**Kick-off: cylinder position sensor**

Machine builders need to know when a pneumatic piston has reached its place. Our customers' pistons carry a ring magnet. We will make a small proximity sensor that sits in the barrel's sensor slot and reports to the controller through a short cable and plug.

**Slot.** The mouth is 5.1 mm wide, and the slot is 6.4 mm wide under the lips. The undersides of the lips lie 3.0 to 3.7 mm above the resting surface. The slot's ends are often blocked, so the head must go in from above at any point. It may be 40 mm long with its cable exit, and may stand 5.5 mm above the resting surface, because slides pass over it.

**Setting.** Fitters work from above with a 1.5 mm hexagon key, at 0.2 to 0.5 Nm. They must see at the head when it switches. Nothing may fall out when it is loose. Once set, it must hold against a 20 N pull on the cable.

**Electrical.** 24 V, AC or DC, with loads up to 0.4 A and 8 W. The plug fits a three-pole M8 socket to IEC 61076-2-104: M8 x 1 thread, 1 mm pins on a 3.4 mm circle at 0, 90 and 180 degrees. Supply is on 1, return on 3, output on 4. Distributors leave 11 mm across and 50 mm of length for each plug. It is tightened by fingers, up to 0.3 Nm, without twisting the cable.

**Cable.** At least 70 mm free between head and plug. It carries two standard labels, 23 x 4 mm, that can be changed on the machine without tools.

**Environment.** Oil, coolant, IP68, -20 to +60 °C. Some sensors ride on moving slides, so 10 g at most.

**Business.** 500,000 a year, in the middle of the market: cost matters, but not ahead of a seal that lasts. We make small moulded and metal electrical parts. We have no hot-melt moulding line, and hand work must stay at simple pressing, soldering and snapping.

---

**What the brief comes down to**

The head must be narrower than 5.1 mm to enter, yet grip under lips that far apart. It has 5.5 mm of height for sensing, wiring and grip. I size the clamp for 0.6 Nm and the coupling for 0.4 Nm, above the brief's 0.5 and 0.3.

**Sensing and the order of things along the head**

1. *A reed contact.* A solid-state sensor needs DC and an amplifier, so 24 V AC would add a rectifier. A reed switches both directly. The bought capsule, 1.8 x 7 mm, is rated 0.5 A and 10 VA. Two resistors, a diode and an LED run from output to return, so the lamp lights when the contact closes.

2. *Clamp behind the reed.* Stacked over it, the clamp would need 0.75 (to the board's top) + 0.4 (gap) + 1.8 (glass) + 0.55 (floor) + 0.7 (seat) + 2.8 (screw) = 7.0 mm. Side by side the stack is 4.8 mm. The reed is centred 9 mm from the nose, the screw at 20 mm and the lamp at 24.5 mm. A raised cross marks the sensing centre. The head is 31.8 x 5 mm, 34.8 mm long with its cable collar.

**Gripping a slot that is wider inside than at its mouth**

3. *A nut with two wings.* A screw that jacks the head up against the lips needs a head wider than the mouth, which can only enter from the slot's end. Instead the nut's wings lie along the head, within the 4.7 mm width of its hub. A quarter turn swings them to a 6.2 mm span, 0.55 mm under each lip. One corner of the housing stops the nut in both positions.

4. *A pellet turns the nut.* A nylon pellet in the screw's thread drags the nut round to its stop. Further turning lifts it by up to 0.85 mm, nearly two and a half turns at 0.35 mm pitch. The screw's head then stops it. Should it ever rise while parked, its wings would still stay 0.05 mm short of the housing's roofs.

5. *Fine thread, M3.5 x 0.35.* The nut has room for 1.25 mm of thread. That is 3.6 pitches; the coarse 0.6 mm pitch would give two.

6. *A coned seat.* The screw turns in a 40 degree cone. With friction of 0.2, 0.6 Nm less 0.02 for the pellet gives 580 / (0.06 + 0.38 + 0.80) = about 470 N, for pitch, thread and cone. A flat shoulder of 3 mm mean diameter would replace 0.80 by 0.30 and give nearly 800 N, too much for the nut.

7. *A bronze plate under the screw.* Directly on plastic, the ring between the screw's 3.5 mm shank and 2.57 mm stub is 4.4 mm2, which means 106 MPa. The plate spreads the force over 20 mm2: 24 MPa. It is spring-temper phosphor bronze, because the cone tries to burst it. The screw's hollow end is flared beneath it, so nothing falls out.

8. *Hardened 17-4PH for the nut.* Its hub is only 0.6 mm thick round the thread, and I estimate 800 to 1000 MPa there, against a yield of about 1100. The steel is magnetic and shifts the switching point; setting by the lamp takes that up.

**Sealing glass, lamp and cable in one pour**

9. *An open housing, filled with resin.* Hot-melt is not available, and injection pressure would endanger the glass. So a PA6-GF30 housing with 0.8 mm walls is filled with translucent epoxy, which forms the seal, three windows (the rear one over the lamp) and the cable's collar. A separate lens would add a joint that could leak.

10. *The housing holds the board during the pour.* Three pairs of ledges overlap the 3.2 mm board by 0.3 mm a side, and ribs pinch it. Two more ribs, 2.7 mm apart, grip the 2.9 mm jacket.

**A plug that tightens without twisting the cable**

11. *A free sleeve.* A thread fixed to the body would put up to five turns into 82 mm of cable. The sleeve turns on the contact carrier, between the carrier's lip and an O-ring squeezed from 1 to 0.8 mm, which brakes it.

12. *Diameters set by the socket.* The lip must pass the socket's 6.9 mm thread bore, so it is 6.8 mm. The sleeve's bore is 6.2 mm, which leaves a 0.3 mm ledge to push on and 0.3 mm of brass under the thread's root. The carrier is 6.1 mm at its thin cup and 6.0 mm behind, where solid nylon swells more in water.

13. *A TPU body moulded over carrier and jacket.* It seals, and stays flexible in the cold. Four grooves deepen from 0.25 to 0.7 mm toward the tail, to spread the bending.

**Labels**

14. *Snap-on tubes.* A closed ring would have to go on before the plug. Each holder has two jaws that latch round the cable, and a tube whose narrowing bore wedges the label. The two tubes take 46 mm of the 82 mm.

**Making, at 500,000 a year**

- Housing: injection moulded, open at the sole, with one side slide for the clamp's pocket.
- Fill: cast under vacuum in the upturned housing; a nest shuts the windows and forms the collar.
- Board: 0.4 mm FR4, all parts on one side.
- Seat: stamped from strip, cones coined.
- Nut: metal injection moulded, tapped, age hardened.
- Screw: 304, cold headed, thread rolled, cross drilled.
- Pellet, holders, carrier: injection moulded PA6. The holders are moulded with each jaw 12 degrees open.
- Sleeve: turned from brass bar in one chucking, nickel plated.
- Pins: cold headed brass, gold over nickel.
- Bought: reed, chip parts, three-core PUR cable, 6 x 1 NBR O-ring.

**Assembly**

1. Populate the board; solder the reed on.
2. Press the pins into the carrier; slide the sleeve on from behind.
3. Solder the cores to pins and board.
4. Mould the plug's body; stretch the O-ring over the sleeve into its gap.
5. Press board and jacket into the housing; cast the fill.
6. Join screw, pellet, nut and seat, flare the screw's end, and press this unit in from the side.
7. Test switching, lamp and insulation.
8. Latch the holders on, after the nylon has taken up moisture and toughened.

**Check against the brief**

- Entry from above: met, 5.0 mm head in a 5.1 mm mouth.
- Lips at 3.0 to 3.7 mm: met at nominal sizes only, and to be tested on real slots. The wings' tops start at 2.0 (pocket's floor) + 0.9 (wing) = 2.9 mm and rise by 0.85 to 3.75 mm. That is 0.1 mm under the lowest lip and 0.05 mm past the highest. Tolerances and give under load may use that up, and have to be worked out. A clamp 0.1 mm higher would leave no clearance under the lowest lip; the price of the lower one is that only 0.55 mm of plastic is left under the seat.
- Head size: met, 34.8 mm long and 4.8 mm high.
- 1.5 mm key: met, hexagon 1.5 mm across flats and 1.5 mm deep. 0.5 Nm: to be tested. An oily screw with friction of 0.15 gives 480 / 0.94 = 510 N, close to the nut's limit. At 0.6 Nm it gives 617 N and up to 1300 MPa, past the yield: the nut needs a stronger steel or the seat a steeper cone.
- Nothing falls out: the flared screw and barbed seat see to it; the barbs' grip is to be tested.
- 20 N pull: the slot's grip is met by calculation when new. At 0.2 Nm the clamp gives 180 / 1.24 = 145 N, and two faces at friction 0.1 hold 29 N. The loss as the plastic under the seat creeps, worst at 60 °C, is still to be calculated. The cable's bond at both ends is to be tested.
- Visible switching: met by the lamp; brightness to be tested.
- 24 V AC or DC, 0.4 A, 8 W: met for resistive DC loads by the reed's 0.5 A and 10 VA. On AC, 0.4 A peaks at 0.57 A; the reed's maker must say whether the rating covers that. Inductive loads to be tested.
- M8 socket: met in pins (1 mm on a 3.4 mm circle), thread (M8 x 1) and wiring (supply 1, return 3, output 4); fit to be tested.
- Plug room: met, 9.6 x 41 mm.
- 0.3 Nm without twist: the sleeve turns separately from the cable; strength to be tested.
- Free cable: met, 82 mm.
- Two changeable labels: width met, 4 mm in a 4.4 mm mouth; pushing force to be tested. The tubes' mouths face each other about 22 mm apart, so the cable must be bent or a holder turned aside to change a 23 mm label.
- Oil, coolant, IP68, -20 to +60 °C: to be tested.
- 10 g: met, about 7 g, of which the sleeve is about 3 g.
- 500,000 a year: the processes suit it; cost not worked out.
- Simple hand work: missed in part, as the nut must be turned on and the O-ring stretched over the sleeve. Before series production both steps must go to a machine, whose cost has to be worked out.

Trade-offs I accept, and points still open:

- There is no protection against short circuit or overload.
- At 0.6 Nm and a friction of 0.2 each lip bears 235 N on 1.2 mm2, nearly 200 MPa, and may be marked; the buyer must be asked about that. The nut may yield locally at the roots of its wings, which the change named above must cure.
- At 0.4 Nm and a friction of 0.2 the sleeve puts 400 / (0.16 + 0.85 + 0.65) = about 240 N on the carrier's 6.1 mm2 ledge. That is 39 MPa, enough for moist nylon to creep, so the carrier needs a plastic that creeps less.
- The thin brass under the sleeve's thread is sensitive to a sideways knock; its bending strength must be calculated before release.
- A failed sensor is replaced whole.

design.py (build123d, millimetres) builds the pieces and their assembly, and ends with product, the parts list, where each made piece names the folder of its shop programs. Its other words: bodies: what moves as one, the first standing still; joins: how the copies of a body hold; joints: a tree, each at 0 in the pose drawn; after: joints that move first; holds_by: the pair that keeps a setting, or hand, or load; flexible: thin and springy; stops: copies that meet at the end of a range; couples: gears, screws, belts and cables; cables: drawn only; order: each copy with the way it comes from, and how far; show: about six seconds of the product at work; stands: false if it is held, hung or bolted down; mounted: what a wall, door or bench holds; set: formed after fitting; along: threaded on before the wire is fixed; part_of: the larger machine; in_place: wound, tied or threaded where it sits; yearly: how many are made in a year; spec: the ratings, loads, sizes and flows of such a product; turn: leaves its place by turning; harnesses: wires and cables with their ends, holds and runs, cut to length.

FILE: design.py
"""Reed sensor for the T-slot of a pneumatic cylinder, with cable, two label holders and M8 plug."""
from math import radians, tan

from build123d import *


DRAFT = 0.5

# Head, for the type 8 sensor slot; x from the nose, z from the sole
HEAD_L, HEAD_W, HEAD_H, CROWN_R = 31.8, 5, 4.6, 7
WALL = 0.8
CABLE_Z, COLLAR_D, COLLAR_L = 2.1, 4, 3
SENSE_X, CROSS_W, CROSS_L, CROSS_H = 9, 0.4, 2, 0.2
WINDOWS = [(1.5, 0, 1, 2.2), (5.1, 1.05, 4.2, 1.2), (24.5, 0, 0.7, 2.5)]  # x, y, length, width
LEDGE_XS, LEDGE_GAP, RIB_W, RIB_BITE = (2.5, 10, 26.2), 2.6, 0.7, 0.02  # the board's seats
GRIP_X, GRIP_GAP = 30.7, 2.7  # two ribs bite into the cable's jacket

# Slot clamp; heights of its pieces from the pocket's floor
CLAMP_X, FLOOR_Z, ROOF_Z, POCKET_REACH = 20, 2, 3.8, 3.3
HUB_D, NUT_R, NUT_BLEND, NUT_CHAMFER, NUT_PLAY = 4.7, 0.15, 0.8, 0.1, 0.12
BOSS_D, NUT_H = 4.5, 1.6
NUT_THREAD_L, RELIEF_D = 1.25, 3.5  # above its thread the nut clears the screw's run-out
WING_T, WING_LEAD = 0.9, 1.9  # the leading face, from the screw's axis
NUT_SPAN, WING_TRAIL = 6.2, 1.2  # for a mouth of 5.1, and 6.4 under lips 3 to 3.7 above the sole
SCREW_D, SCREW_PITCH = 3.5, 0.35  # ISO 261 fine thread
SCREW_L, SCREW_HEAD_D, SCREW_RIM = 2.8, 4.4, 0.2  # level with the cross, to give the nut its lift
SCREW_CONE, SCREW_POINT = 0.15, 0.25
KEY_AF, KEY_MOUTH, KEY_DEPTH, KEY_TURN = 1.5, 1.75, 1.5, 25  # for an ISO 2936 key
SWING, LIFT = 90, round(SCREW_L - SCREW_RIM - SCREW_CONE - NUT_H, 2)  # the screw's head stops the nut short of the roofs
PELLET_D, PELLET_L, PELLET_Z, PELLET_HOLE = 0.9, 0.7, 0.8, 0.8

# The screw's seat. Its steep cone takes two thirds of the key's torque, so that 0.6 Nm clamps with 400 to 500 N
SEAT_L, SEAT_NOSE_L, SEAT_T, SEAT_R = 7.4, 1.8, 0.7, 0.4
SEAT_FRONT, SEAT_SHOULDER, SEAT_BACK = -2.2, -0.5, 2.4
SEAT_D, SEAT_HOLE, SEAT_ANGLE, SINK_D, SINK_ANGLE = 2.9, 2.6, 40, 3.4, 120
SEAT_BARB, SEAT_BARB_Y = 0.1, 1.6
STUB_D, STUB_BORE, STUB_FLOOR, FLARE_L = 2.57, 1.9, 0.25, 0.65  # the screw's hollow end, flared under the seat
SEAT_SLOPE, SINK_SLOPE = tan(radians(SEAT_ANGLE / 2)), tan(radians(SINK_ANGLE / 2))

# Board and its parts
BOARD_X, BOARD_L, BOARD_W, BOARD_T, BOARD_TOP, BOARD_CORNER = 0.85, 27.9, 3.2, 0.4, 0.75, 1.1
REED_D, REED_L, REED_LEAD_D, REED_BEND, REED_PITCH, REED_HOLE_D, REED_RISE = 1.8, 7, 0.4, 0.6, 11, 0.6, 1.3
CHIPS = {"R1": (2.45, 0.7, 1.6, 0.4), "R2": (4.7, 0.7, 1.6, 0.4),
         "D1": (24.5, 0.7, 1.6, 0.9), "D2": (13.15, 0.9, 2, 0.8)}  # x, then size
PAD_L, PAD_W = 1.1, 0.8
PADS = {"1": (27.7, -0.7), "4": (27.7, 0.7), "3": (26.2, 0)}  # x, y; the third core passes over the other two

CABLE_D = 2.9
CORE_D, CORE_ROOM, HEAD_STRIP_X, PLUG_STRIP_X = 1, 1.2, 29.8, 11  # a core, its way, and the jacket's ends
CORES = {"1": ("+24V", "brown", 0.5), "4": ("OUT", "black", 0.5), "3": ("GND", "blue", 0.01)}  # net, colour, amps

# Label holder, for labels 23 x 4; x from the clip's end, z from the cable's axis
HOLDERS = [(39.2, 1), (107.4, -1)]  # place on the cable, and the way that the tube points
TUBE_L, TUBE_W, TUBE_H, TUBE_Z, TUBE_R = 23, 5.3, 3, 4.25, 0.4
MOUTH_W, MOUTH_H = 4.4, 2.1
THROAT_W, THROAT_H = 3.85, 1.7  # at the stops, where the label's edges wedge
WEDGE_X, WEDGE_W, WEDGE_H = 3, 4.05, 1.75  # the label slides freely up to here
POST_X, POST_PITCH, POST_D = 1, 1.7, 0.6
CLIP_X, CLIP_L, CLIP_FLOOR = 6, 8, -2.4
HOOK_BACK, HOOK_FRONT, HOOK_Z, TONGUE_Y = -0.95, 1.25, -4.25, 0.15
JAW_T, JAW_END_T = 0.58, 0.5  # thick enough to fill
JAW, JAW_RADII = [(2, 3), (1.8, 0.4), (2.85, -2.1)], [4, 0.5, 0.35, 0.35, 0.35]  # middle line as y, z; its bends
HOOK = [(-y, z) for y, z in JAW] + [(HOOK_BACK, CLIP_FLOOR), (HOOK_BACK, HOOK_Z), (HOOK_FRONT, HOOK_Z), (HOOK_FRONT, -3.35)]
TONGUE = JAW + [(TONGUE_Y, CLIP_FLOOR), (TONGUE_Y, -3.25)]
# The barbs' backs are ramps. They catch by 0.3, and a pinch of 0.5 frees them
HOOK_BARB = [(1.45, -3.3), (0.95, -2.8), (0.6, -3.1), (0.6, -3.3)]
TONGUE_BARB = [(0, -3.35), (0, -3.45), (0.4, -3.85), (0.65, -3.85), (0.9, -3.6), (0.9, -3.35)]
JAW_OPEN = 12  # degrees that each jaw stands open as moulded
CRADLE_D, CRADLE_L = 2.7, 4  # squeezes the jacket once the clip is latched
CRADLE = [(0.85, -1.4), (2.35, -1), (1.9, 1.4), (0.85, 1.4)]

# Plug, M8 x 1 with three poles to IEC 61076-2-104; x from the tail
PLUG_X, PLUG_L = 117, 41
TAIL_D, TAIL_L, CONE_END, GRIP_D, BODY_L, BODY_R = 6.8, 10.6, 16, 8.3, 26.8, 0.3
RING_BORE, RING_CORD, RING_GAP = 6, 1, 0.8  # the ring, squeezed by a fifth, brakes the sleeve against shaking loose
GROOVES = [(2.7, 1.6, 0.7), (5.3, 1.3, 0.55), (7.6, 1.1, 0.4), (9.4, 0.8, 0.25)]  # x, width, depth
MARK_X, MARK_L, MARK_W, MARK_H = 21.3, 4.6, 1.4, 0.35
THREAD_D, THREAD_PITCH, THREAD_CHAMFER = 8, 1, 0.6
KNURL_D, KNURL_L, KNURL_BEVEL = 9.6, 6.5, 0.8
DIAMONDS, DIAMOND_ROWS, DIAMOND_STEP, DIAMOND_W, DIAMOND_DEPTH = 36, 9, 0.44, 0.7, 0.09
SLEEVE_L, LIP_D, LIP_R = 11.9, 6.8, 0.3
SLEEVE_X = BODY_L + RING_GAP
LIP_L = PLUG_L - SLEEVE_X - SLEEVE_L

# Inside of the plug, with x from the carrier's rear
CARRIER_L, CARRIER_D, SLEEVE_BORE, CUP_D, CUP_DEPTH = 22, 6.1, 6.2, 5.2, 6.5
SHANK_D, SHANK_LEAD = 6, 1  # the thin cup centres the sleeve; the solid shank behind it has room to swell in water
KEYING_XS, KEYING_W, KEYING_D = (1.6, 3.9, 6.2), 1.2, 5.4
PIN_L, PIN_D, PIN_R, PIN_CIRCLE = 23.2, 1, 0.4, 3.4
BARREL_D, BARREL_L, SOLDER_D, SOLDER_DEPTH = 1.4, 2.2, 0.8, 1.8
BAND_D, BAND_L = 1.1, 2.5
PINS = {"1": (-PIN_CIRCLE / 2, 0), "4": (0, PIN_CIRCLE / 2), "3": (PIN_CIRCLE / 2, 0)}  # y, z
CARRIER_X = PLUG_L - CARRIER_L
PIN_X = CARRIER_X - BARREL_L

AXIS_Z = KNURL_D / 2
SOLE_Z = AXIS_Z - CABLE_Z
STANDING = (Align.CENTER, Align.CENTER, Align.MIN)


def rod(d, x0, x1, y=0, z=0):
    """A cylinder along x."""
    return Solid.make_cylinder(d / 2, x1 - x0, Plane((x0, y, z), x_dir=(0, 0, -1), z_dir=(1, 0, 0)))


def crowned(x0, x1, width, height):
    """A drafted bar that stands on the sole, with the head's round top."""
    centre = HEAD_H - CROWN_R
    with BuildPart() as bar:
        with BuildSketch(), Locations(((x0 + x1) / 2, 0)):
            Rectangle(x1 - x0, width)
        extrude(amount=height + 1, taper=DRAFT)
        add(rod(2 * (height - centre), x0 - 1, x1 + 1, z=centre), mode=Mode.INTERSECT)
    return bar.part


def head_outside():
    """The head's skin, with the cross over the sensing centre."""
    with BuildPart() as head:
        add(crowned(0, HEAD_L, HEAD_W, HEAD_H))
        for length, width in ((CROSS_W, HEAD_W), (CROSS_L, CROSS_W)):
            add(crowned(SENSE_X - length / 2, SENSE_X + length / 2, width, HEAD_H + CROSS_H))
    return head.part


def head_room():
    """The housing's inside, with its windows."""
    with BuildPart() as room:
        # Reed and lamp chambers, joined under the clamp's floor, open below and behind
        add(crowned(WALL, HEAD_L + 1, HEAD_W - 2 * WALL, HEAD_H - WALL))
        with BuildSketch(Plane.XY.offset(BOARD_TOP)), Locations((CLAMP_X, 0)):
            Rectangle(2 * (POCKET_REACH + WALL), HEAD_W)
        extrude(amount=HEAD_H, taper=-DRAFT, mode=Mode.SUBTRACT)
        # The board lies against three pairs of ledges, pinched by a rib under each
        with BuildSketch(Plane.XY.offset(BOARD_TOP)), Locations(*[(x, 0) for x in LEDGE_XS]), GridLocations(0, LEDGE_GAP + WALL, 1, 2):
            Rectangle(WALL, WALL)
        extrude(amount=HEAD_H, taper=-DRAFT, mode=Mode.SUBTRACT)
        with BuildSketch():
            for x, gap in [(x, BOARD_W - 2 * RIB_BITE) for x in LEDGE_XS] + [(GRIP_X, GRIP_GAP)]:
                with Locations((x, 0)), GridLocations(0, gap + WALL, 1, 2):
                    SlotOverall(WALL, RIB_W, rotation=90)
        extrude(amount=HEAD_H, mode=Mode.SUBTRACT)
        with BuildSketch(Plane.XY.offset(CABLE_Z)):
            for x, y, length, width in WINDOWS:
                with Locations((x, y)):
                    Rectangle(length, width)
        extrude(amount=HEAD_H)
        add(crowned(0, HEAD_L, HEAD_W, HEAD_H), mode=Mode.INTERSECT)
    return room.part


def seat_outline(barb=0, back=SEAT_BACK):
    side = [(SEAT_NOSE_L / 2, SEAT_FRONT), (SEAT_L / 2, SEAT_SHOULDER)]
    if barb:
        side += [(SEAT_L / 2, SEAT_BARB_Y - 1), (SEAT_L / 2 + barb, SEAT_BARB_Y), (SEAT_L / 2, SEAT_BARB_Y + barb)]
    side.append((SEAT_L / 2, back))
    return side + [(-x, y) for x, y in side[::-1]]


def clamp_way(reach=HEAD_W):
    """The window under the roofs and the seat's slot, through which the clamp slides in from the far side"""
    with BuildPart() as way:
        # The corner that stays is the nut's stop, parked and swung out
        with BuildSketch(Plane((CLAMP_X, 0, FLOOR_Z))):
            Polygon((-POCKET_REACH, -WING_TRAIL), (0, -WING_TRAIL), (0, -HEAD_W / 2), (POCKET_REACH, -HEAD_W / 2),
                    (POCKET_REACH, reach), (-POCKET_REACH, reach), align=None)
        extrude(amount=ROOF_Z - FLOOR_Z)
        with BuildSketch(Plane((CLAMP_X, 0, FLOOR_Z - SEAT_T))):
            Polygon(*seat_outline(back=reach), align=None)
        extrude(amount=SEAT_T)
    return way.part


def make_housing():
    with BuildPart() as housing:
        add(head_outside())
        add(head_room(), mode=Mode.SUBTRACT)
        with BuildSketch(Plane((CLAMP_X, 0, FLOOR_Z))):
            Rectangle(2 * WING_LEAD, HEAD_W)
            Circle(HUB_D / 2 + NUT_PLAY)
        extrude(amount=HEAD_H, mode=Mode.SUBTRACT)
        add(clamp_way(), mode=Mode.SUBTRACT)
    return housing.part


def make_clamp_seat():
    with BuildPart() as seat:
        with BuildSketch() as outline:
            Polygon(*seat_outline(SEAT_BARB), align=None)
            fillet(outline.vertices().filter_by(lambda v: not 0 < v.Y < SEAT_BACK - SEAT_R), SEAT_R)
        extrude(amount=-SEAT_T)
        CounterSinkHole(SEAT_HOLE / 2, SEAT_D / 2, counter_sink_angle=SEAT_ANGLE)
        with Locations(-Plane.XY.offset(-SEAT_T)):
            CounterSinkHole(SEAT_HOLE / 2, SINK_D / 2, counter_sink_angle=SINK_ANGLE)
    return seat.part


def make_clamp_nut(bore=SCREW_D):
    with BuildPart() as nut:
        with BuildSketch() as outline:
            with PolarLocations(0, 2), Locations((0, WING_TRAIL)):
                Rectangle(NUT_SPAN, WING_LEAD + WING_TRAIL, align=(Align.MIN, Align.MAX))
            Circle(NUT_SPAN / 2, mode=Mode.INTERSECT)
            Circle(HUB_D / 2)
            corners = outline.vertices().filter_by(lambda v: abs(v.Y) > NUT_R).sort_by(lambda v: abs(v.X))
            fillet(corners[:2], NUT_BLEND)
            fillet([outline.vertices().sort_by_distance(corner)[0] for corner in corners[2:]], NUT_R)
        extrude(amount=WING_T)
        chamfer(nut.edges().group_by(Axis.Z)[0], NUT_CHAMFER)
        Cylinder(BOSS_D / 2, NUT_H, align=STANDING)
        with Locations((0, 0, NUT_H)):
            CounterBoreHole(bore / 2, RELIEF_D / 2, NUT_H - NUT_THREAD_L)
    return nut.part


def screw_profile(shank, stub_l=None):
    """Radius and height round the screw, for a shank of that diameter; with stub_l, before its end is flared."""
    r, head, rim, stub = shank / 2, SCREW_HEAD_D / 2, SCREW_L - SCREW_RIM, STUB_D / 2
    flare = SINK_D / 2 - (SEAT_T - FLARE_L) * SINK_SLOPE
    end = [(stub, -stub_l)] if stub_l else [(flare, -FLARE_L), (stub, (flare - stub) / SINK_SLOPE - FLARE_L)]
    cone = [(stub, (stub - SEAT_D / 2) / SEAT_SLOPE), (SEAT_D / 2 + SEAT_SLOPE * SCREW_POINT / 2, SCREW_POINT / 2)]
    return [(0, -STUB_FLOOR), (STUB_BORE / 2, -STUB_FLOOR), (STUB_BORE / 2, end[0][1]), *end, *cone,
            (r, SCREW_POINT), (r, rim - SCREW_CONE), (head, rim), (head, SCREW_L), (0, SCREW_L)]


def make_clamp_screw(shank=SCREW_D, stub_l=None):
    with BuildPart() as screw:
        with BuildSketch(Plane.XZ):
            Polygon(*screw_profile(shank, stub_l), align=None)
        revolve(axis=Axis.Z)
        with BuildSketch(Plane.XY.offset(SCREW_L)):
            RegularPolygon(KEY_AF / 2, 6, major_radius=False)
        extrude(amount=-KEY_DEPTH, mode=Mode.SUBTRACT)
        with Locations(-Plane.XY.offset(SCREW_L)):
            Cone(KEY_MOUTH / 2, 0, KEY_MOUTH / 2, align=STANDING, mode=Mode.SUBTRACT)
        with Locations(Plane((0, SCREW_D / 2, PELLET_Z), z_dir=(0, 1, 0))):
            Hole(PELLET_HOLE / 2, PELLET_L)
    return screw.part


def make_locking_pellet():
    with BuildPart() as pellet:
        Cylinder(PELLET_D / 2, PELLET_L, align=STANDING)
    return pellet.part


def board_outline():
    """The tip butts on the housing's nose; the fill flows past the cut corners into the reed's chamber."""
    side = [(0, BOARD_W / 2 - BOARD_CORNER), (BOARD_CORNER, BOARD_W / 2), (BOARD_L, BOARD_W / 2)]
    return [(x, -y) for x, y in side] + side[::-1]


def make_board():
    with BuildPart() as board:
        with BuildSketch():
            Polygon(*board_outline(), align=None)
            with Locations((SENSE_X - BOARD_X, 0)), GridLocations(REED_PITCH, 0, 2, 1):
                Circle(REED_HOLE_D / 2, mode=Mode.SUBTRACT)
        extrude(amount=BOARD_T)
    return board.part


def make_reed_switch():
    """A glass capsule whose leads are bent down through the board."""
    x, drop = REED_PITCH / 2, REED_RISE + BOARD_T
    with BuildPart() as reed:
        add(rod(REED_D, -REED_L / 2, REED_L / 2))
        fillet(reed.edges().filter_by(GeomType.CIRCLE), REED_D / 3)
        with BuildLine(Plane.XZ):
            FilletPolyline((-x, -drop), (-x, 0), (x, 0), (x, -drop), radius=REED_BEND)
        with BuildSketch(Plane.XY.offset(-drop)), Locations((-x, 0)):
            Circle(REED_LEAD_D / 2)
        sweep()
    return reed.part


def head_contents():
    """The room that the wired board and the cable's end take in the fill."""
    with BuildPart() as contents:
        with BuildSketch(Plane((BOARD_X, 0, BOARD_TOP))):
            Polygon(*board_outline(), align=None)
        extrude(amount=-BOARD_T)
        for x, *size in CHIPS.values():
            with Locations((x, 0, BOARD_TOP)):
                Box(*size, align=STANDING)
        add(Pos(SENSE_X, 0, BOARD_TOP + REED_RISE) * make_reed_switch())
        for x, y in PADS.values():
            start = (HEAD_STRIP_X, 0.9 * y, CABLE_Z + CORE_D * (-0.35 if y else 0.75))
            for at in (start, (x - PAD_L / 2, y, BOARD_TOP + CORE_D / 4)):
                with BuildSketch(Plane(at, x_dir=(0, 1, 0), z_dir=(1, 0, 0))):
                    Circle(CORE_ROOM / 2)
            loft()
        add(rod(CABLE_D, HEAD_STRIP_X, HEAD_L + COLLAR_L, z=CABLE_Z))
    return contents.part


def make_fill():
    """Translucent resin seals the head and forms its windows and the cable's collar."""
    with BuildPart() as fill:
        add(rod(COLLAR_D, HEAD_L - WALL, HEAD_L + COLLAR_L, z=CABLE_Z))
        add(head_outside(), mode=Mode.SUBTRACT)
        add(head_room())
        add(head_contents(), mode=Mode.SUBTRACT)
    return fill.part


def label_room():
    """The tube's bore, which narrows from the free end to the label stops."""
    with BuildPart() as room:
        for x, *size in ((0, THROAT_W, THROAT_H), (POST_X, THROAT_W, THROAT_H), (WEDGE_X, WEDGE_W, WEDGE_H), (TUBE_L, MOUTH_W, MOUTH_H)):
            with BuildSketch(Plane.YZ.offset(x)), Locations((0, TUBE_Z)):
                Rectangle(*size)
        loft(ruled=True)
    return room.part


def clip_jaw(line, barb, side):
    with BuildPart() as jaw:
        for x, thickness in ((-CLIP_L / 2, JAW_END_T), (0, JAW_T), (CLIP_L / 2, JAW_END_T)):
            with BuildSketch(Plane.YZ.offset(CLIP_X + x)):
                with BuildLine():
                    FilletPolyline(*line, radius=JAW_RADII[:len(line) - 2])
                    offset(amount=thickness / 2)
                make_face()
        loft(ruled=True)
        for outline, length in ((barb, CLIP_L), ([(side * y, z) for y, z in CRADLE[::side]], CRADLE_L)):
            with BuildSketch(Plane.YZ.offset(CLIP_X)):
                Polygon(*outline, align=None)
            extrude(amount=length / 2, both=True, taper=DRAFT)
        add(rod(CRADLE_D, 0, TUBE_L), mode=Mode.SUBTRACT)
    return jaw.part


def make_label_holder(opened=0):
    with BuildPart() as holder:
        with BuildSketch(Plane.YZ), Locations((0, TUBE_Z)):
            RectangleRounded(TUBE_W, TUBE_H, TUBE_R)
        extrude(amount=TUBE_L)
        # One jaw ends in a hook, the other in the tongue that latches into it
        for line, barb, side in ((HOOK, HOOK_BARB, -1), (TONGUE, TONGUE_BARB, 1)):
            add(clip_jaw(line, barb, side).rotate(Axis((0, *line[0]), (side, 0, 0)), opened))
        add(label_room(), mode=Mode.SUBTRACT)
        with Locations((POST_X, 0, TUBE_Z)), GridLocations(0, POST_PITCH, 1, 2):
            Cylinder(POST_D / 2, MOUTH_H)
    return holder.part


def make_pin():
    """Solder cup, knurled band that grips in the carrier, and contact."""
    with BuildPart() as pin:
        add(rod(PIN_D, 0, PIN_L))
        fillet(pin.edges().sort_by(Axis.X)[-1], PIN_R)
        add(rod(BAND_D, 0, BARREL_L + BAND_L))
        add(rod(BARREL_D, 0, BARREL_L))
        add(rod(SOLDER_D, 0, SOLDER_DEPTH), mode=Mode.SUBTRACT)
    return pin.part


def carrier_outside():
    """The lip takes the sleeve's thrust; three ring grooves lock and seal the plug's body on."""
    with BuildPart() as carrier:
        floor = CARRIER_L - CUP_DEPTH
        with BuildSketch():
            Polygon((0, 0), (CARRIER_L - LIP_L, 0), (CARRIER_L - LIP_L, CARRIER_D / 2), (floor, CARRIER_D / 2),
                    (floor - SHANK_LEAD, SHANK_D / 2), (0, SHANK_D / 2), align=None)
        revolve(axis=Axis.X)
        add(rod(LIP_D, CARRIER_L - LIP_L, CARRIER_L))
        fillet(carrier.edges().sort_by(Axis.X)[-1], LIP_R)
        with BuildSketch(*[Plane.YZ.offset(x - KEYING_W / 2) for x in KEYING_XS]):
            Circle(LIP_D / 2)
            Circle(KEYING_D / 2, mode=Mode.SUBTRACT)
        extrude(amount=KEYING_W, mode=Mode.SUBTRACT)
    return carrier.part


def make_contact_carrier():
    with BuildPart() as carrier:
        add(carrier_outside())
        with BuildSketch(Plane.YZ.offset(CARRIER_L)):
            Circle(CUP_D / 2)
        extrude(amount=-CUP_DEPTH, taper=DRAFT, mode=Mode.SUBTRACT)
        with BuildSketch(Plane.YZ), Locations(*PINS.values()):
            Circle(PIN_D / 2)
        extrude(amount=CARRIER_L, mode=Mode.SUBTRACT)
    return carrier.part


def knurl_diamond():
    with BuildPart() as dent:
        with BuildSketch(Plane.XY.offset(-DIAMOND_DEPTH)):
            RegularPolygon(DIAMOND_W / 2 - DIAMOND_DEPTH, 4)
        extrude(amount=1.2 * DIAMOND_DEPTH, taper=-35)
    return dent.part


def make_coupling_sleeve():
    bore, thread, knurl = SLEEVE_BORE / 2, THREAD_D / 2, KNURL_D / 2
    with BuildPart() as sleeve:
        with BuildSketch():
            Polygon((0, bore), (SLEEVE_L, bore), (SLEEVE_L, thread - THREAD_CHAMFER), (SLEEVE_L - THREAD_CHAMFER, thread),
                    (KNURL_L, thread), (KNURL_L - KNURL_BEVEL, knurl), (KNURL_BEVEL, knurl), (0, thread), align=None)
        revolve(axis=Axis.X)
        dent = knurl_diamond()
        add([Rot((i + row / 2) * 360 / DIAMONDS, 0, 0) * Pos(KNURL_L / 2 + (row - DIAMOND_ROWS // 2) * DIAMOND_STEP, 0, knurl) * dent
             for row in range(DIAMOND_ROWS) for i in range(DIAMONDS)], mode=Mode.SUBTRACT)
    return sleeve.part


def make_o_ring():
    with BuildPart() as ring:
        Torus((RING_BORE + RING_CORD) / 2, RING_CORD / 2)
    return ring.part


def plug_contents():
    """The room that jacket, fanned cores, solder cups and carrier take in the plug's body."""
    with BuildPart() as contents:
        add(rod(CABLE_D, 0, PLUG_STRIP_X))
        for y, z in PINS.values():
            for x, spread in ((PLUG_STRIP_X, 0.3), (PIN_X - 1, 1), (PIN_X, 1)):
                with BuildSketch(Plane.YZ.offset(x)), Locations((spread * y, spread * z)):
                    Circle(CORE_ROOM / 2)
            loft(ruled=True)
            add(rod(BARREL_D, PIN_X, CARRIER_X, y, z))
        add(Pos(CARRIER_X, 0, 0) * carrier_outside())
    return contents.part


def plug_outside():
    with BuildPart() as body:
        with BuildSketch() as half:
            Polygon((0, 0), (BODY_L, 0), (BODY_L, GRIP_D / 2),
                    (CONE_END, GRIP_D / 2), (TAIL_L, TAIL_D / 2), (0, TAIL_D / 2), align=None)
            for x, width, depth in GROOVES:
                r = width**2 / (8 * depth) + depth / 2
                with Locations((x, TAIL_D / 2 - depth + r)):
                    Circle(r, mode=Mode.SUBTRACT)
            ribs = half.vertices().filter_by(lambda v: abs(v.Y - TAIL_D / 2) < 0.01).sort_by(Axis.X)[:-1]
            fillet([*ribs, half.vertices().sort_by_distance((BODY_L, GRIP_D / 2))[0]], BODY_R)
        revolve(axis=Axis.X)
        # The raised mark lies over pin 4
        mark = Plane((MARK_X, 0, GRIP_D / 2 + MARK_H - MARK_W / 2))
        with BuildSketch(mark):
            Ellipse(MARK_L / 2, MARK_W / 2)
            split(bisect_by=Plane.XZ)
        revolve(axis=Axis(mark.origin, mark.x_dir))
    return body.part


def make_plug_body():
    with BuildPart() as body:
        add(plug_outside())
        add(plug_contents(), mode=Mode.SUBTRACT)
    return body.part


CLAMP_AT = (CLAMP_X, 0, SOLE_Z + FLOOR_Z)
SLEEVE_AT = (PLUG_X + SLEEVE_X, 0, AXIS_Z)
PIN_AT = {n: (PLUG_X + PIN_X, y, AXIS_Z + z) for n, (y, z) in PINS.items()}

if __name__ == "__main__":
    holder, pin = make_label_holder(), make_pin()
    assembly = Compound(children=[
        Location((0, 0, SOLE_Z)) * make_housing(),  # Housing-1
        Location((0, 0, SOLE_Z)) * make_fill(),  # Fill-1
        Location((BOARD_X, 0, SOLE_Z + BOARD_TOP - BOARD_T)) * make_board(),  # Board-1
        Location((SENSE_X, 0, SOLE_Z + BOARD_TOP + REED_RISE)) * make_reed_switch(),  # Reed switch-1
        Location(CLAMP_AT) * make_clamp_seat(),  # Clamp seat-1
        Location(CLAMP_AT) * make_clamp_nut(),  # Clamp nut-1
        Location(CLAMP_AT, (0, 0, KEY_TURN)) * make_clamp_screw(),  # Clamp screw-1
        Location(CLAMP_AT, (0, 0, KEY_TURN)) * Location((0, SCREW_D / 2, PELLET_Z), (90, 0, 0)) * make_locking_pellet(),  # Locking pellet-1
        *[Location((x, 0, AXIS_Z), (0, 0, 0 if way > 0 else 180)) * holder for x, way in HOLDERS],  # Label holder
        Location((PLUG_X, 0, AXIS_Z)) * make_plug_body(),  # Plug body-1
        Location((PLUG_X + CARRIER_X, 0, AXIS_Z)) * make_contact_carrier(),  # Contact carrier-1
        Location(SLEEVE_AT) * make_coupling_sleeve(),  # Coupling sleeve-1
        Location((PLUG_X + BODY_L + RING_GAP / 2, 0, AXIS_Z), (0, 90, 0)) * make_o_ring(),  # O-ring-1
        *[Location(at) * pin for at in PIN_AT.values()],  # Pin
    ])

ALONG, BACK, UP, DOWN = [1, 0, 0], [-1, 0, 0], [0, 0, 1], [0, 0, -1]
TIGHTEN = round(360 * LIFT / SCREW_PITCH)
PIN_COPIES = {n: f"Pin-{i}" for i, n in enumerate(PINS, 1)}
HOLDS = {"collar": ("Fill-1", HEAD_L + COLLAR_L / 2),
         **{f"clip{i}": (f"Label holder-{i}", x + way * CLIP_X) for i, (x, way) in enumerate(HOLDERS, 1)},
         "tail": ("Plug body-1", PLUG_X + TAIL_L / 2)}
JACKET_ENDS = {"head": ("Fill-1", HEAD_STRIP_X), "plug": ("Plug body-1", PLUG_X + PLUG_STRIP_X)}

product = {
    "name": "Cylinder position sensor for a T-slot, with M8 plug",
    "yearly": 500000,
    "pieces": {
        "Housing": {"folder": "housing", "material": "PA6-GF30", "finish": "#333231 plastic"},
        "Fill": {"folder": "fill", "material": "cast epoxy", "finish": "#707074 translucent plastic"},
        "Board": {"folder": "board", "material": "FR4"},
        "Reed switch": {"bought": "reed switch, normally open, glass 1.8 x 7, 100 V 0.5 A 10 VA", "material": "glass",
                        "finish": "clear", "grams": 0.05},
        # Spring-temper strip, CuSn8 R660, as the screw's cone stretches the web in front of its hole
        "Clamp seat": {"folder": "clamp_seat", "material": "phosphor bronze", "finish": "bronze"},
        # Hardened, as its hub bears 800 to 1000 MPa at 0.6 Nm. It is magnetic; setting by the lamp takes up the shift that it causes
        "Clamp nut": {"folder": "clamp_nut", "material": "stainless steel 17-4PH", "finish": "stainless steel",
                      "threads": [{"male": False, "d": SCREW_D, "pitch": SCREW_PITCH, "from": [0, 0, 0], "to": [0, 0, NUT_THREAD_L]}]},
        "Clamp screw": {"folder": "clamp_screw", "material": "stainless steel 304", "finish": "stainless steel", "set": True,
                        "threads": [{"male": True, "d": SCREW_D, "pitch": SCREW_PITCH, "from": [0, 0, 0], "to": [0, 0, NUT_THREAD_L + LIFT]}]},
        "Locking pellet": {"folder": "locking_pellet", "material": "PA6", "finish": "black plastic"},
        "Label holder": {"folder": "label_holder", "material": "PA6", "finish": "translucent white plastic", "flexible": True, "set": True},
        "Plug body": {"folder": "plug_body", "material": "TPU", "finish": "#3c3c3e plastic"},
        "Contact carrier": {"folder": "contact_carrier", "material": "PA6", "finish": "#333333 plastic"},
        "Coupling sleeve": {"folder": "coupling_sleeve", "material": "brass C360", "finish": "nickel"},
        "O-ring": {"bought": f"ORING {RING_BORE}x{RING_CORD}", "material": "rubber NBR"},
        "Pin": {"folder": "pin", "material": "brass C260", "finish": "gold"},
    },
    "bodies": {"sensor": ["Housing-1"], "nut": ["Clamp nut-1"], "screw": ["Clamp screw-1", "Locking pellet-1"],
               "sleeve": ["Coupling sleeve-1"]},
    "joins": [
        ["Reed switch-1", "Board-1", "solder"],
        *[["Fill-1", copy, "overmould"] for copy in ("Housing-1", "Board-1", "Reed switch-1")],
        ["Clamp seat-1", "Housing-1", "press"],
        ["Locking pellet-1", "Clamp screw-1", "press"],
        ["Plug body-1", "Contact carrier-1", "overmould"],
        *[[copy, "Contact carrier-1", "press"] for copy in PIN_COPIES.values()],
    ],
    "joints": [
        # The pellet drags the nut round to its stop; then the screw, turning in its seat, lifts it against the slot's lips.
        # The flare is set snug, so screw and nut stay as they are left
        {"name": "clamp", "type": "turn-slide", "on": "sensor", "moves": "nut", "at": CLAMP_AT, "axis": UP,
         "range": {"turn": [-SWING, 0], "slide": [0, LIFT]}, "holds_by": ["Clamp screw-1", "Clamp seat-1"]},
        {"name": "key", "type": "screw", "on": "nut", "moves": "screw", "at": CLAMP_AT, "axis": DOWN, "pitch": SCREW_PITCH,
         "range": [0, TIGHTEN], "after": {"clamp.turn": -SWING}, "holds_by": ["Locking pellet-1", "Clamp nut-1"]},
        {"name": "coupling", "type": "hinge", "on": "sensor", "moves": "sleeve", "at": SLEEVE_AT, "axis": ALONG,
         "holds_by": ["O-ring-1", "Coupling sleeve-1"]},
    ],
    "couples": [{"follows": "clamp.slide", "drive": "key", "ratio": SCREW_PITCH / 360, "between": ["Clamp nut-1", "Clamp screw-1"]}],
    "stops": [{"joint": "clamp.turn", "at": at, "between": ["Clamp nut-1", "Housing-1"]} for at in (-SWING, 0)],
    "harnesses": [{
        "name": "Sensor cable", "after": "@plug front",
        "ends": {
            "board": {"board": "Board-1", "ref": "J1", "out": [2, 0, 1]},
            **{name: {"on": copy, "drawn": copy, "by": "strip", "at": [x, 0, AXIS_Z], "along": ALONG}
               for name, (copy, x) in JACKET_ENDS.items()},
            **{f"pin{n}": {"on": copy, "drawn": copy, "by": "solder", "at": PIN_AT[n], "out": BACK}
               for n, copy in PIN_COPIES.items()},
        },
        "holds": {name: {"by": copy, "at": [x, 0, AXIS_Z], "along": ALONG} for name, (copy, x) in HOLDS.items()},
        "runs": [["board", 2.05, "head", 3, "collar", 11.9, "clip1", 56.2, "clip2", 20.9, "tail", 5.7, "plug"],
                 *[["plug", 5.2, f"pin{n}"] for n in PINS]],
        "cables": [{"kind": "3x0.14 light grey PUR cable", "d": CABLE_D, "from": "head", "to": "plug",
                    "cores": [[net, n, n, colour, amps] for n, (net, colour, amps) in CORES.items()]}],
        "wires": [[net, *ends, f"0.14 mm2 {colour}", amps] for n, (net, colour, amps) in CORES.items()
                  for ends in ((f"board.{n}", f"head.{n}"), (f"plug.{n}", f"pin{n}.1"))],
    }],
    "order": [
        {"put": ["Board-1"]},
        {"put": ["Reed switch-1"], "from": UP, "travel": 5},
        {"group": "plug front", "steps": [
            {"put": ["Contact carrier-1"]},
            {"put": list(PIN_COPIES.values()), "from": BACK, "travel": 24},
            {"put": ["Coupling sleeve-1"], "from": BACK, "travel": 24}]},
        {"put": ["@plug front"], "from": ALONG, "travel": 20},
        {"put": ["Plug body-1"], "from": BACK, "travel": 10},
        {"put": ["O-ring-1"], "from": ALONG, "travel": 16},  # stretched over the sleeve
        {"put": ["Housing-1"], "from": UP, "travel": 8},
        {"put": ["Fill-1"], "in_place": "poured"},
        {"group": "clamp", "steps": [
            {"put": ["Clamp screw-1"]},
            {"put": ["Locking pellet-1"], "from": [-tan(radians(KEY_TURN)), 1, 0], "travel": 3},
            {"put": ["Clamp nut-1"], "from": DOWN, "travel": 4},
            {"put": ["Clamp seat-1"], "from": DOWN, "travel": 1.5}]},
        {"put": ["@clamp"], "from": [0, 1, 0], "travel": 8},
        {"put": ["Label holder-1", "Label holder-2"], "from": UP, "travel": 12},
    ],
    "show": [
        {"move": {"clamp.turn": -SWING}, "seconds": 1},
        {"move": {"key": TIGHTEN}, "seconds": 1.5},
        {"move": {"coupling": 720}, "seconds": 1.5},
        {"light": True, "seconds": 1},
        {"light": False, "seconds": 0.5},
        {"light": True, "seconds": 1},
    ],
    # The cylinder's slot holds the head, and the socket the plug
    "stands": False, "mounted": ["Housing-1", "Contact carrier-1"], "part_of": "pneumatic cylinder",
    "spec": {"mates": [["Coupling sleeve-1", "M8x1"], ["Housing-1", "cylinder sensor slot type 8"]],
             "volts": 24, "ip": 68, "size": [PLUG_X + PLUG_L, KNURL_D, None], "grams": 7,
             "work": [{"drive": "key", "by": "finger", "out": "clamp.slide", "travel": LIFT, "newtons": 300}],
             "loads": [{"joint": "key", "newton_metres": 0.6}, {"joint": "coupling", "newton_metres": 0.4},
                       {"on": "Plug body-1", "newtons": 20, "way": BACK}, {"on": "Fill-1", "newtons": 20, "way": ALONG}]},
}
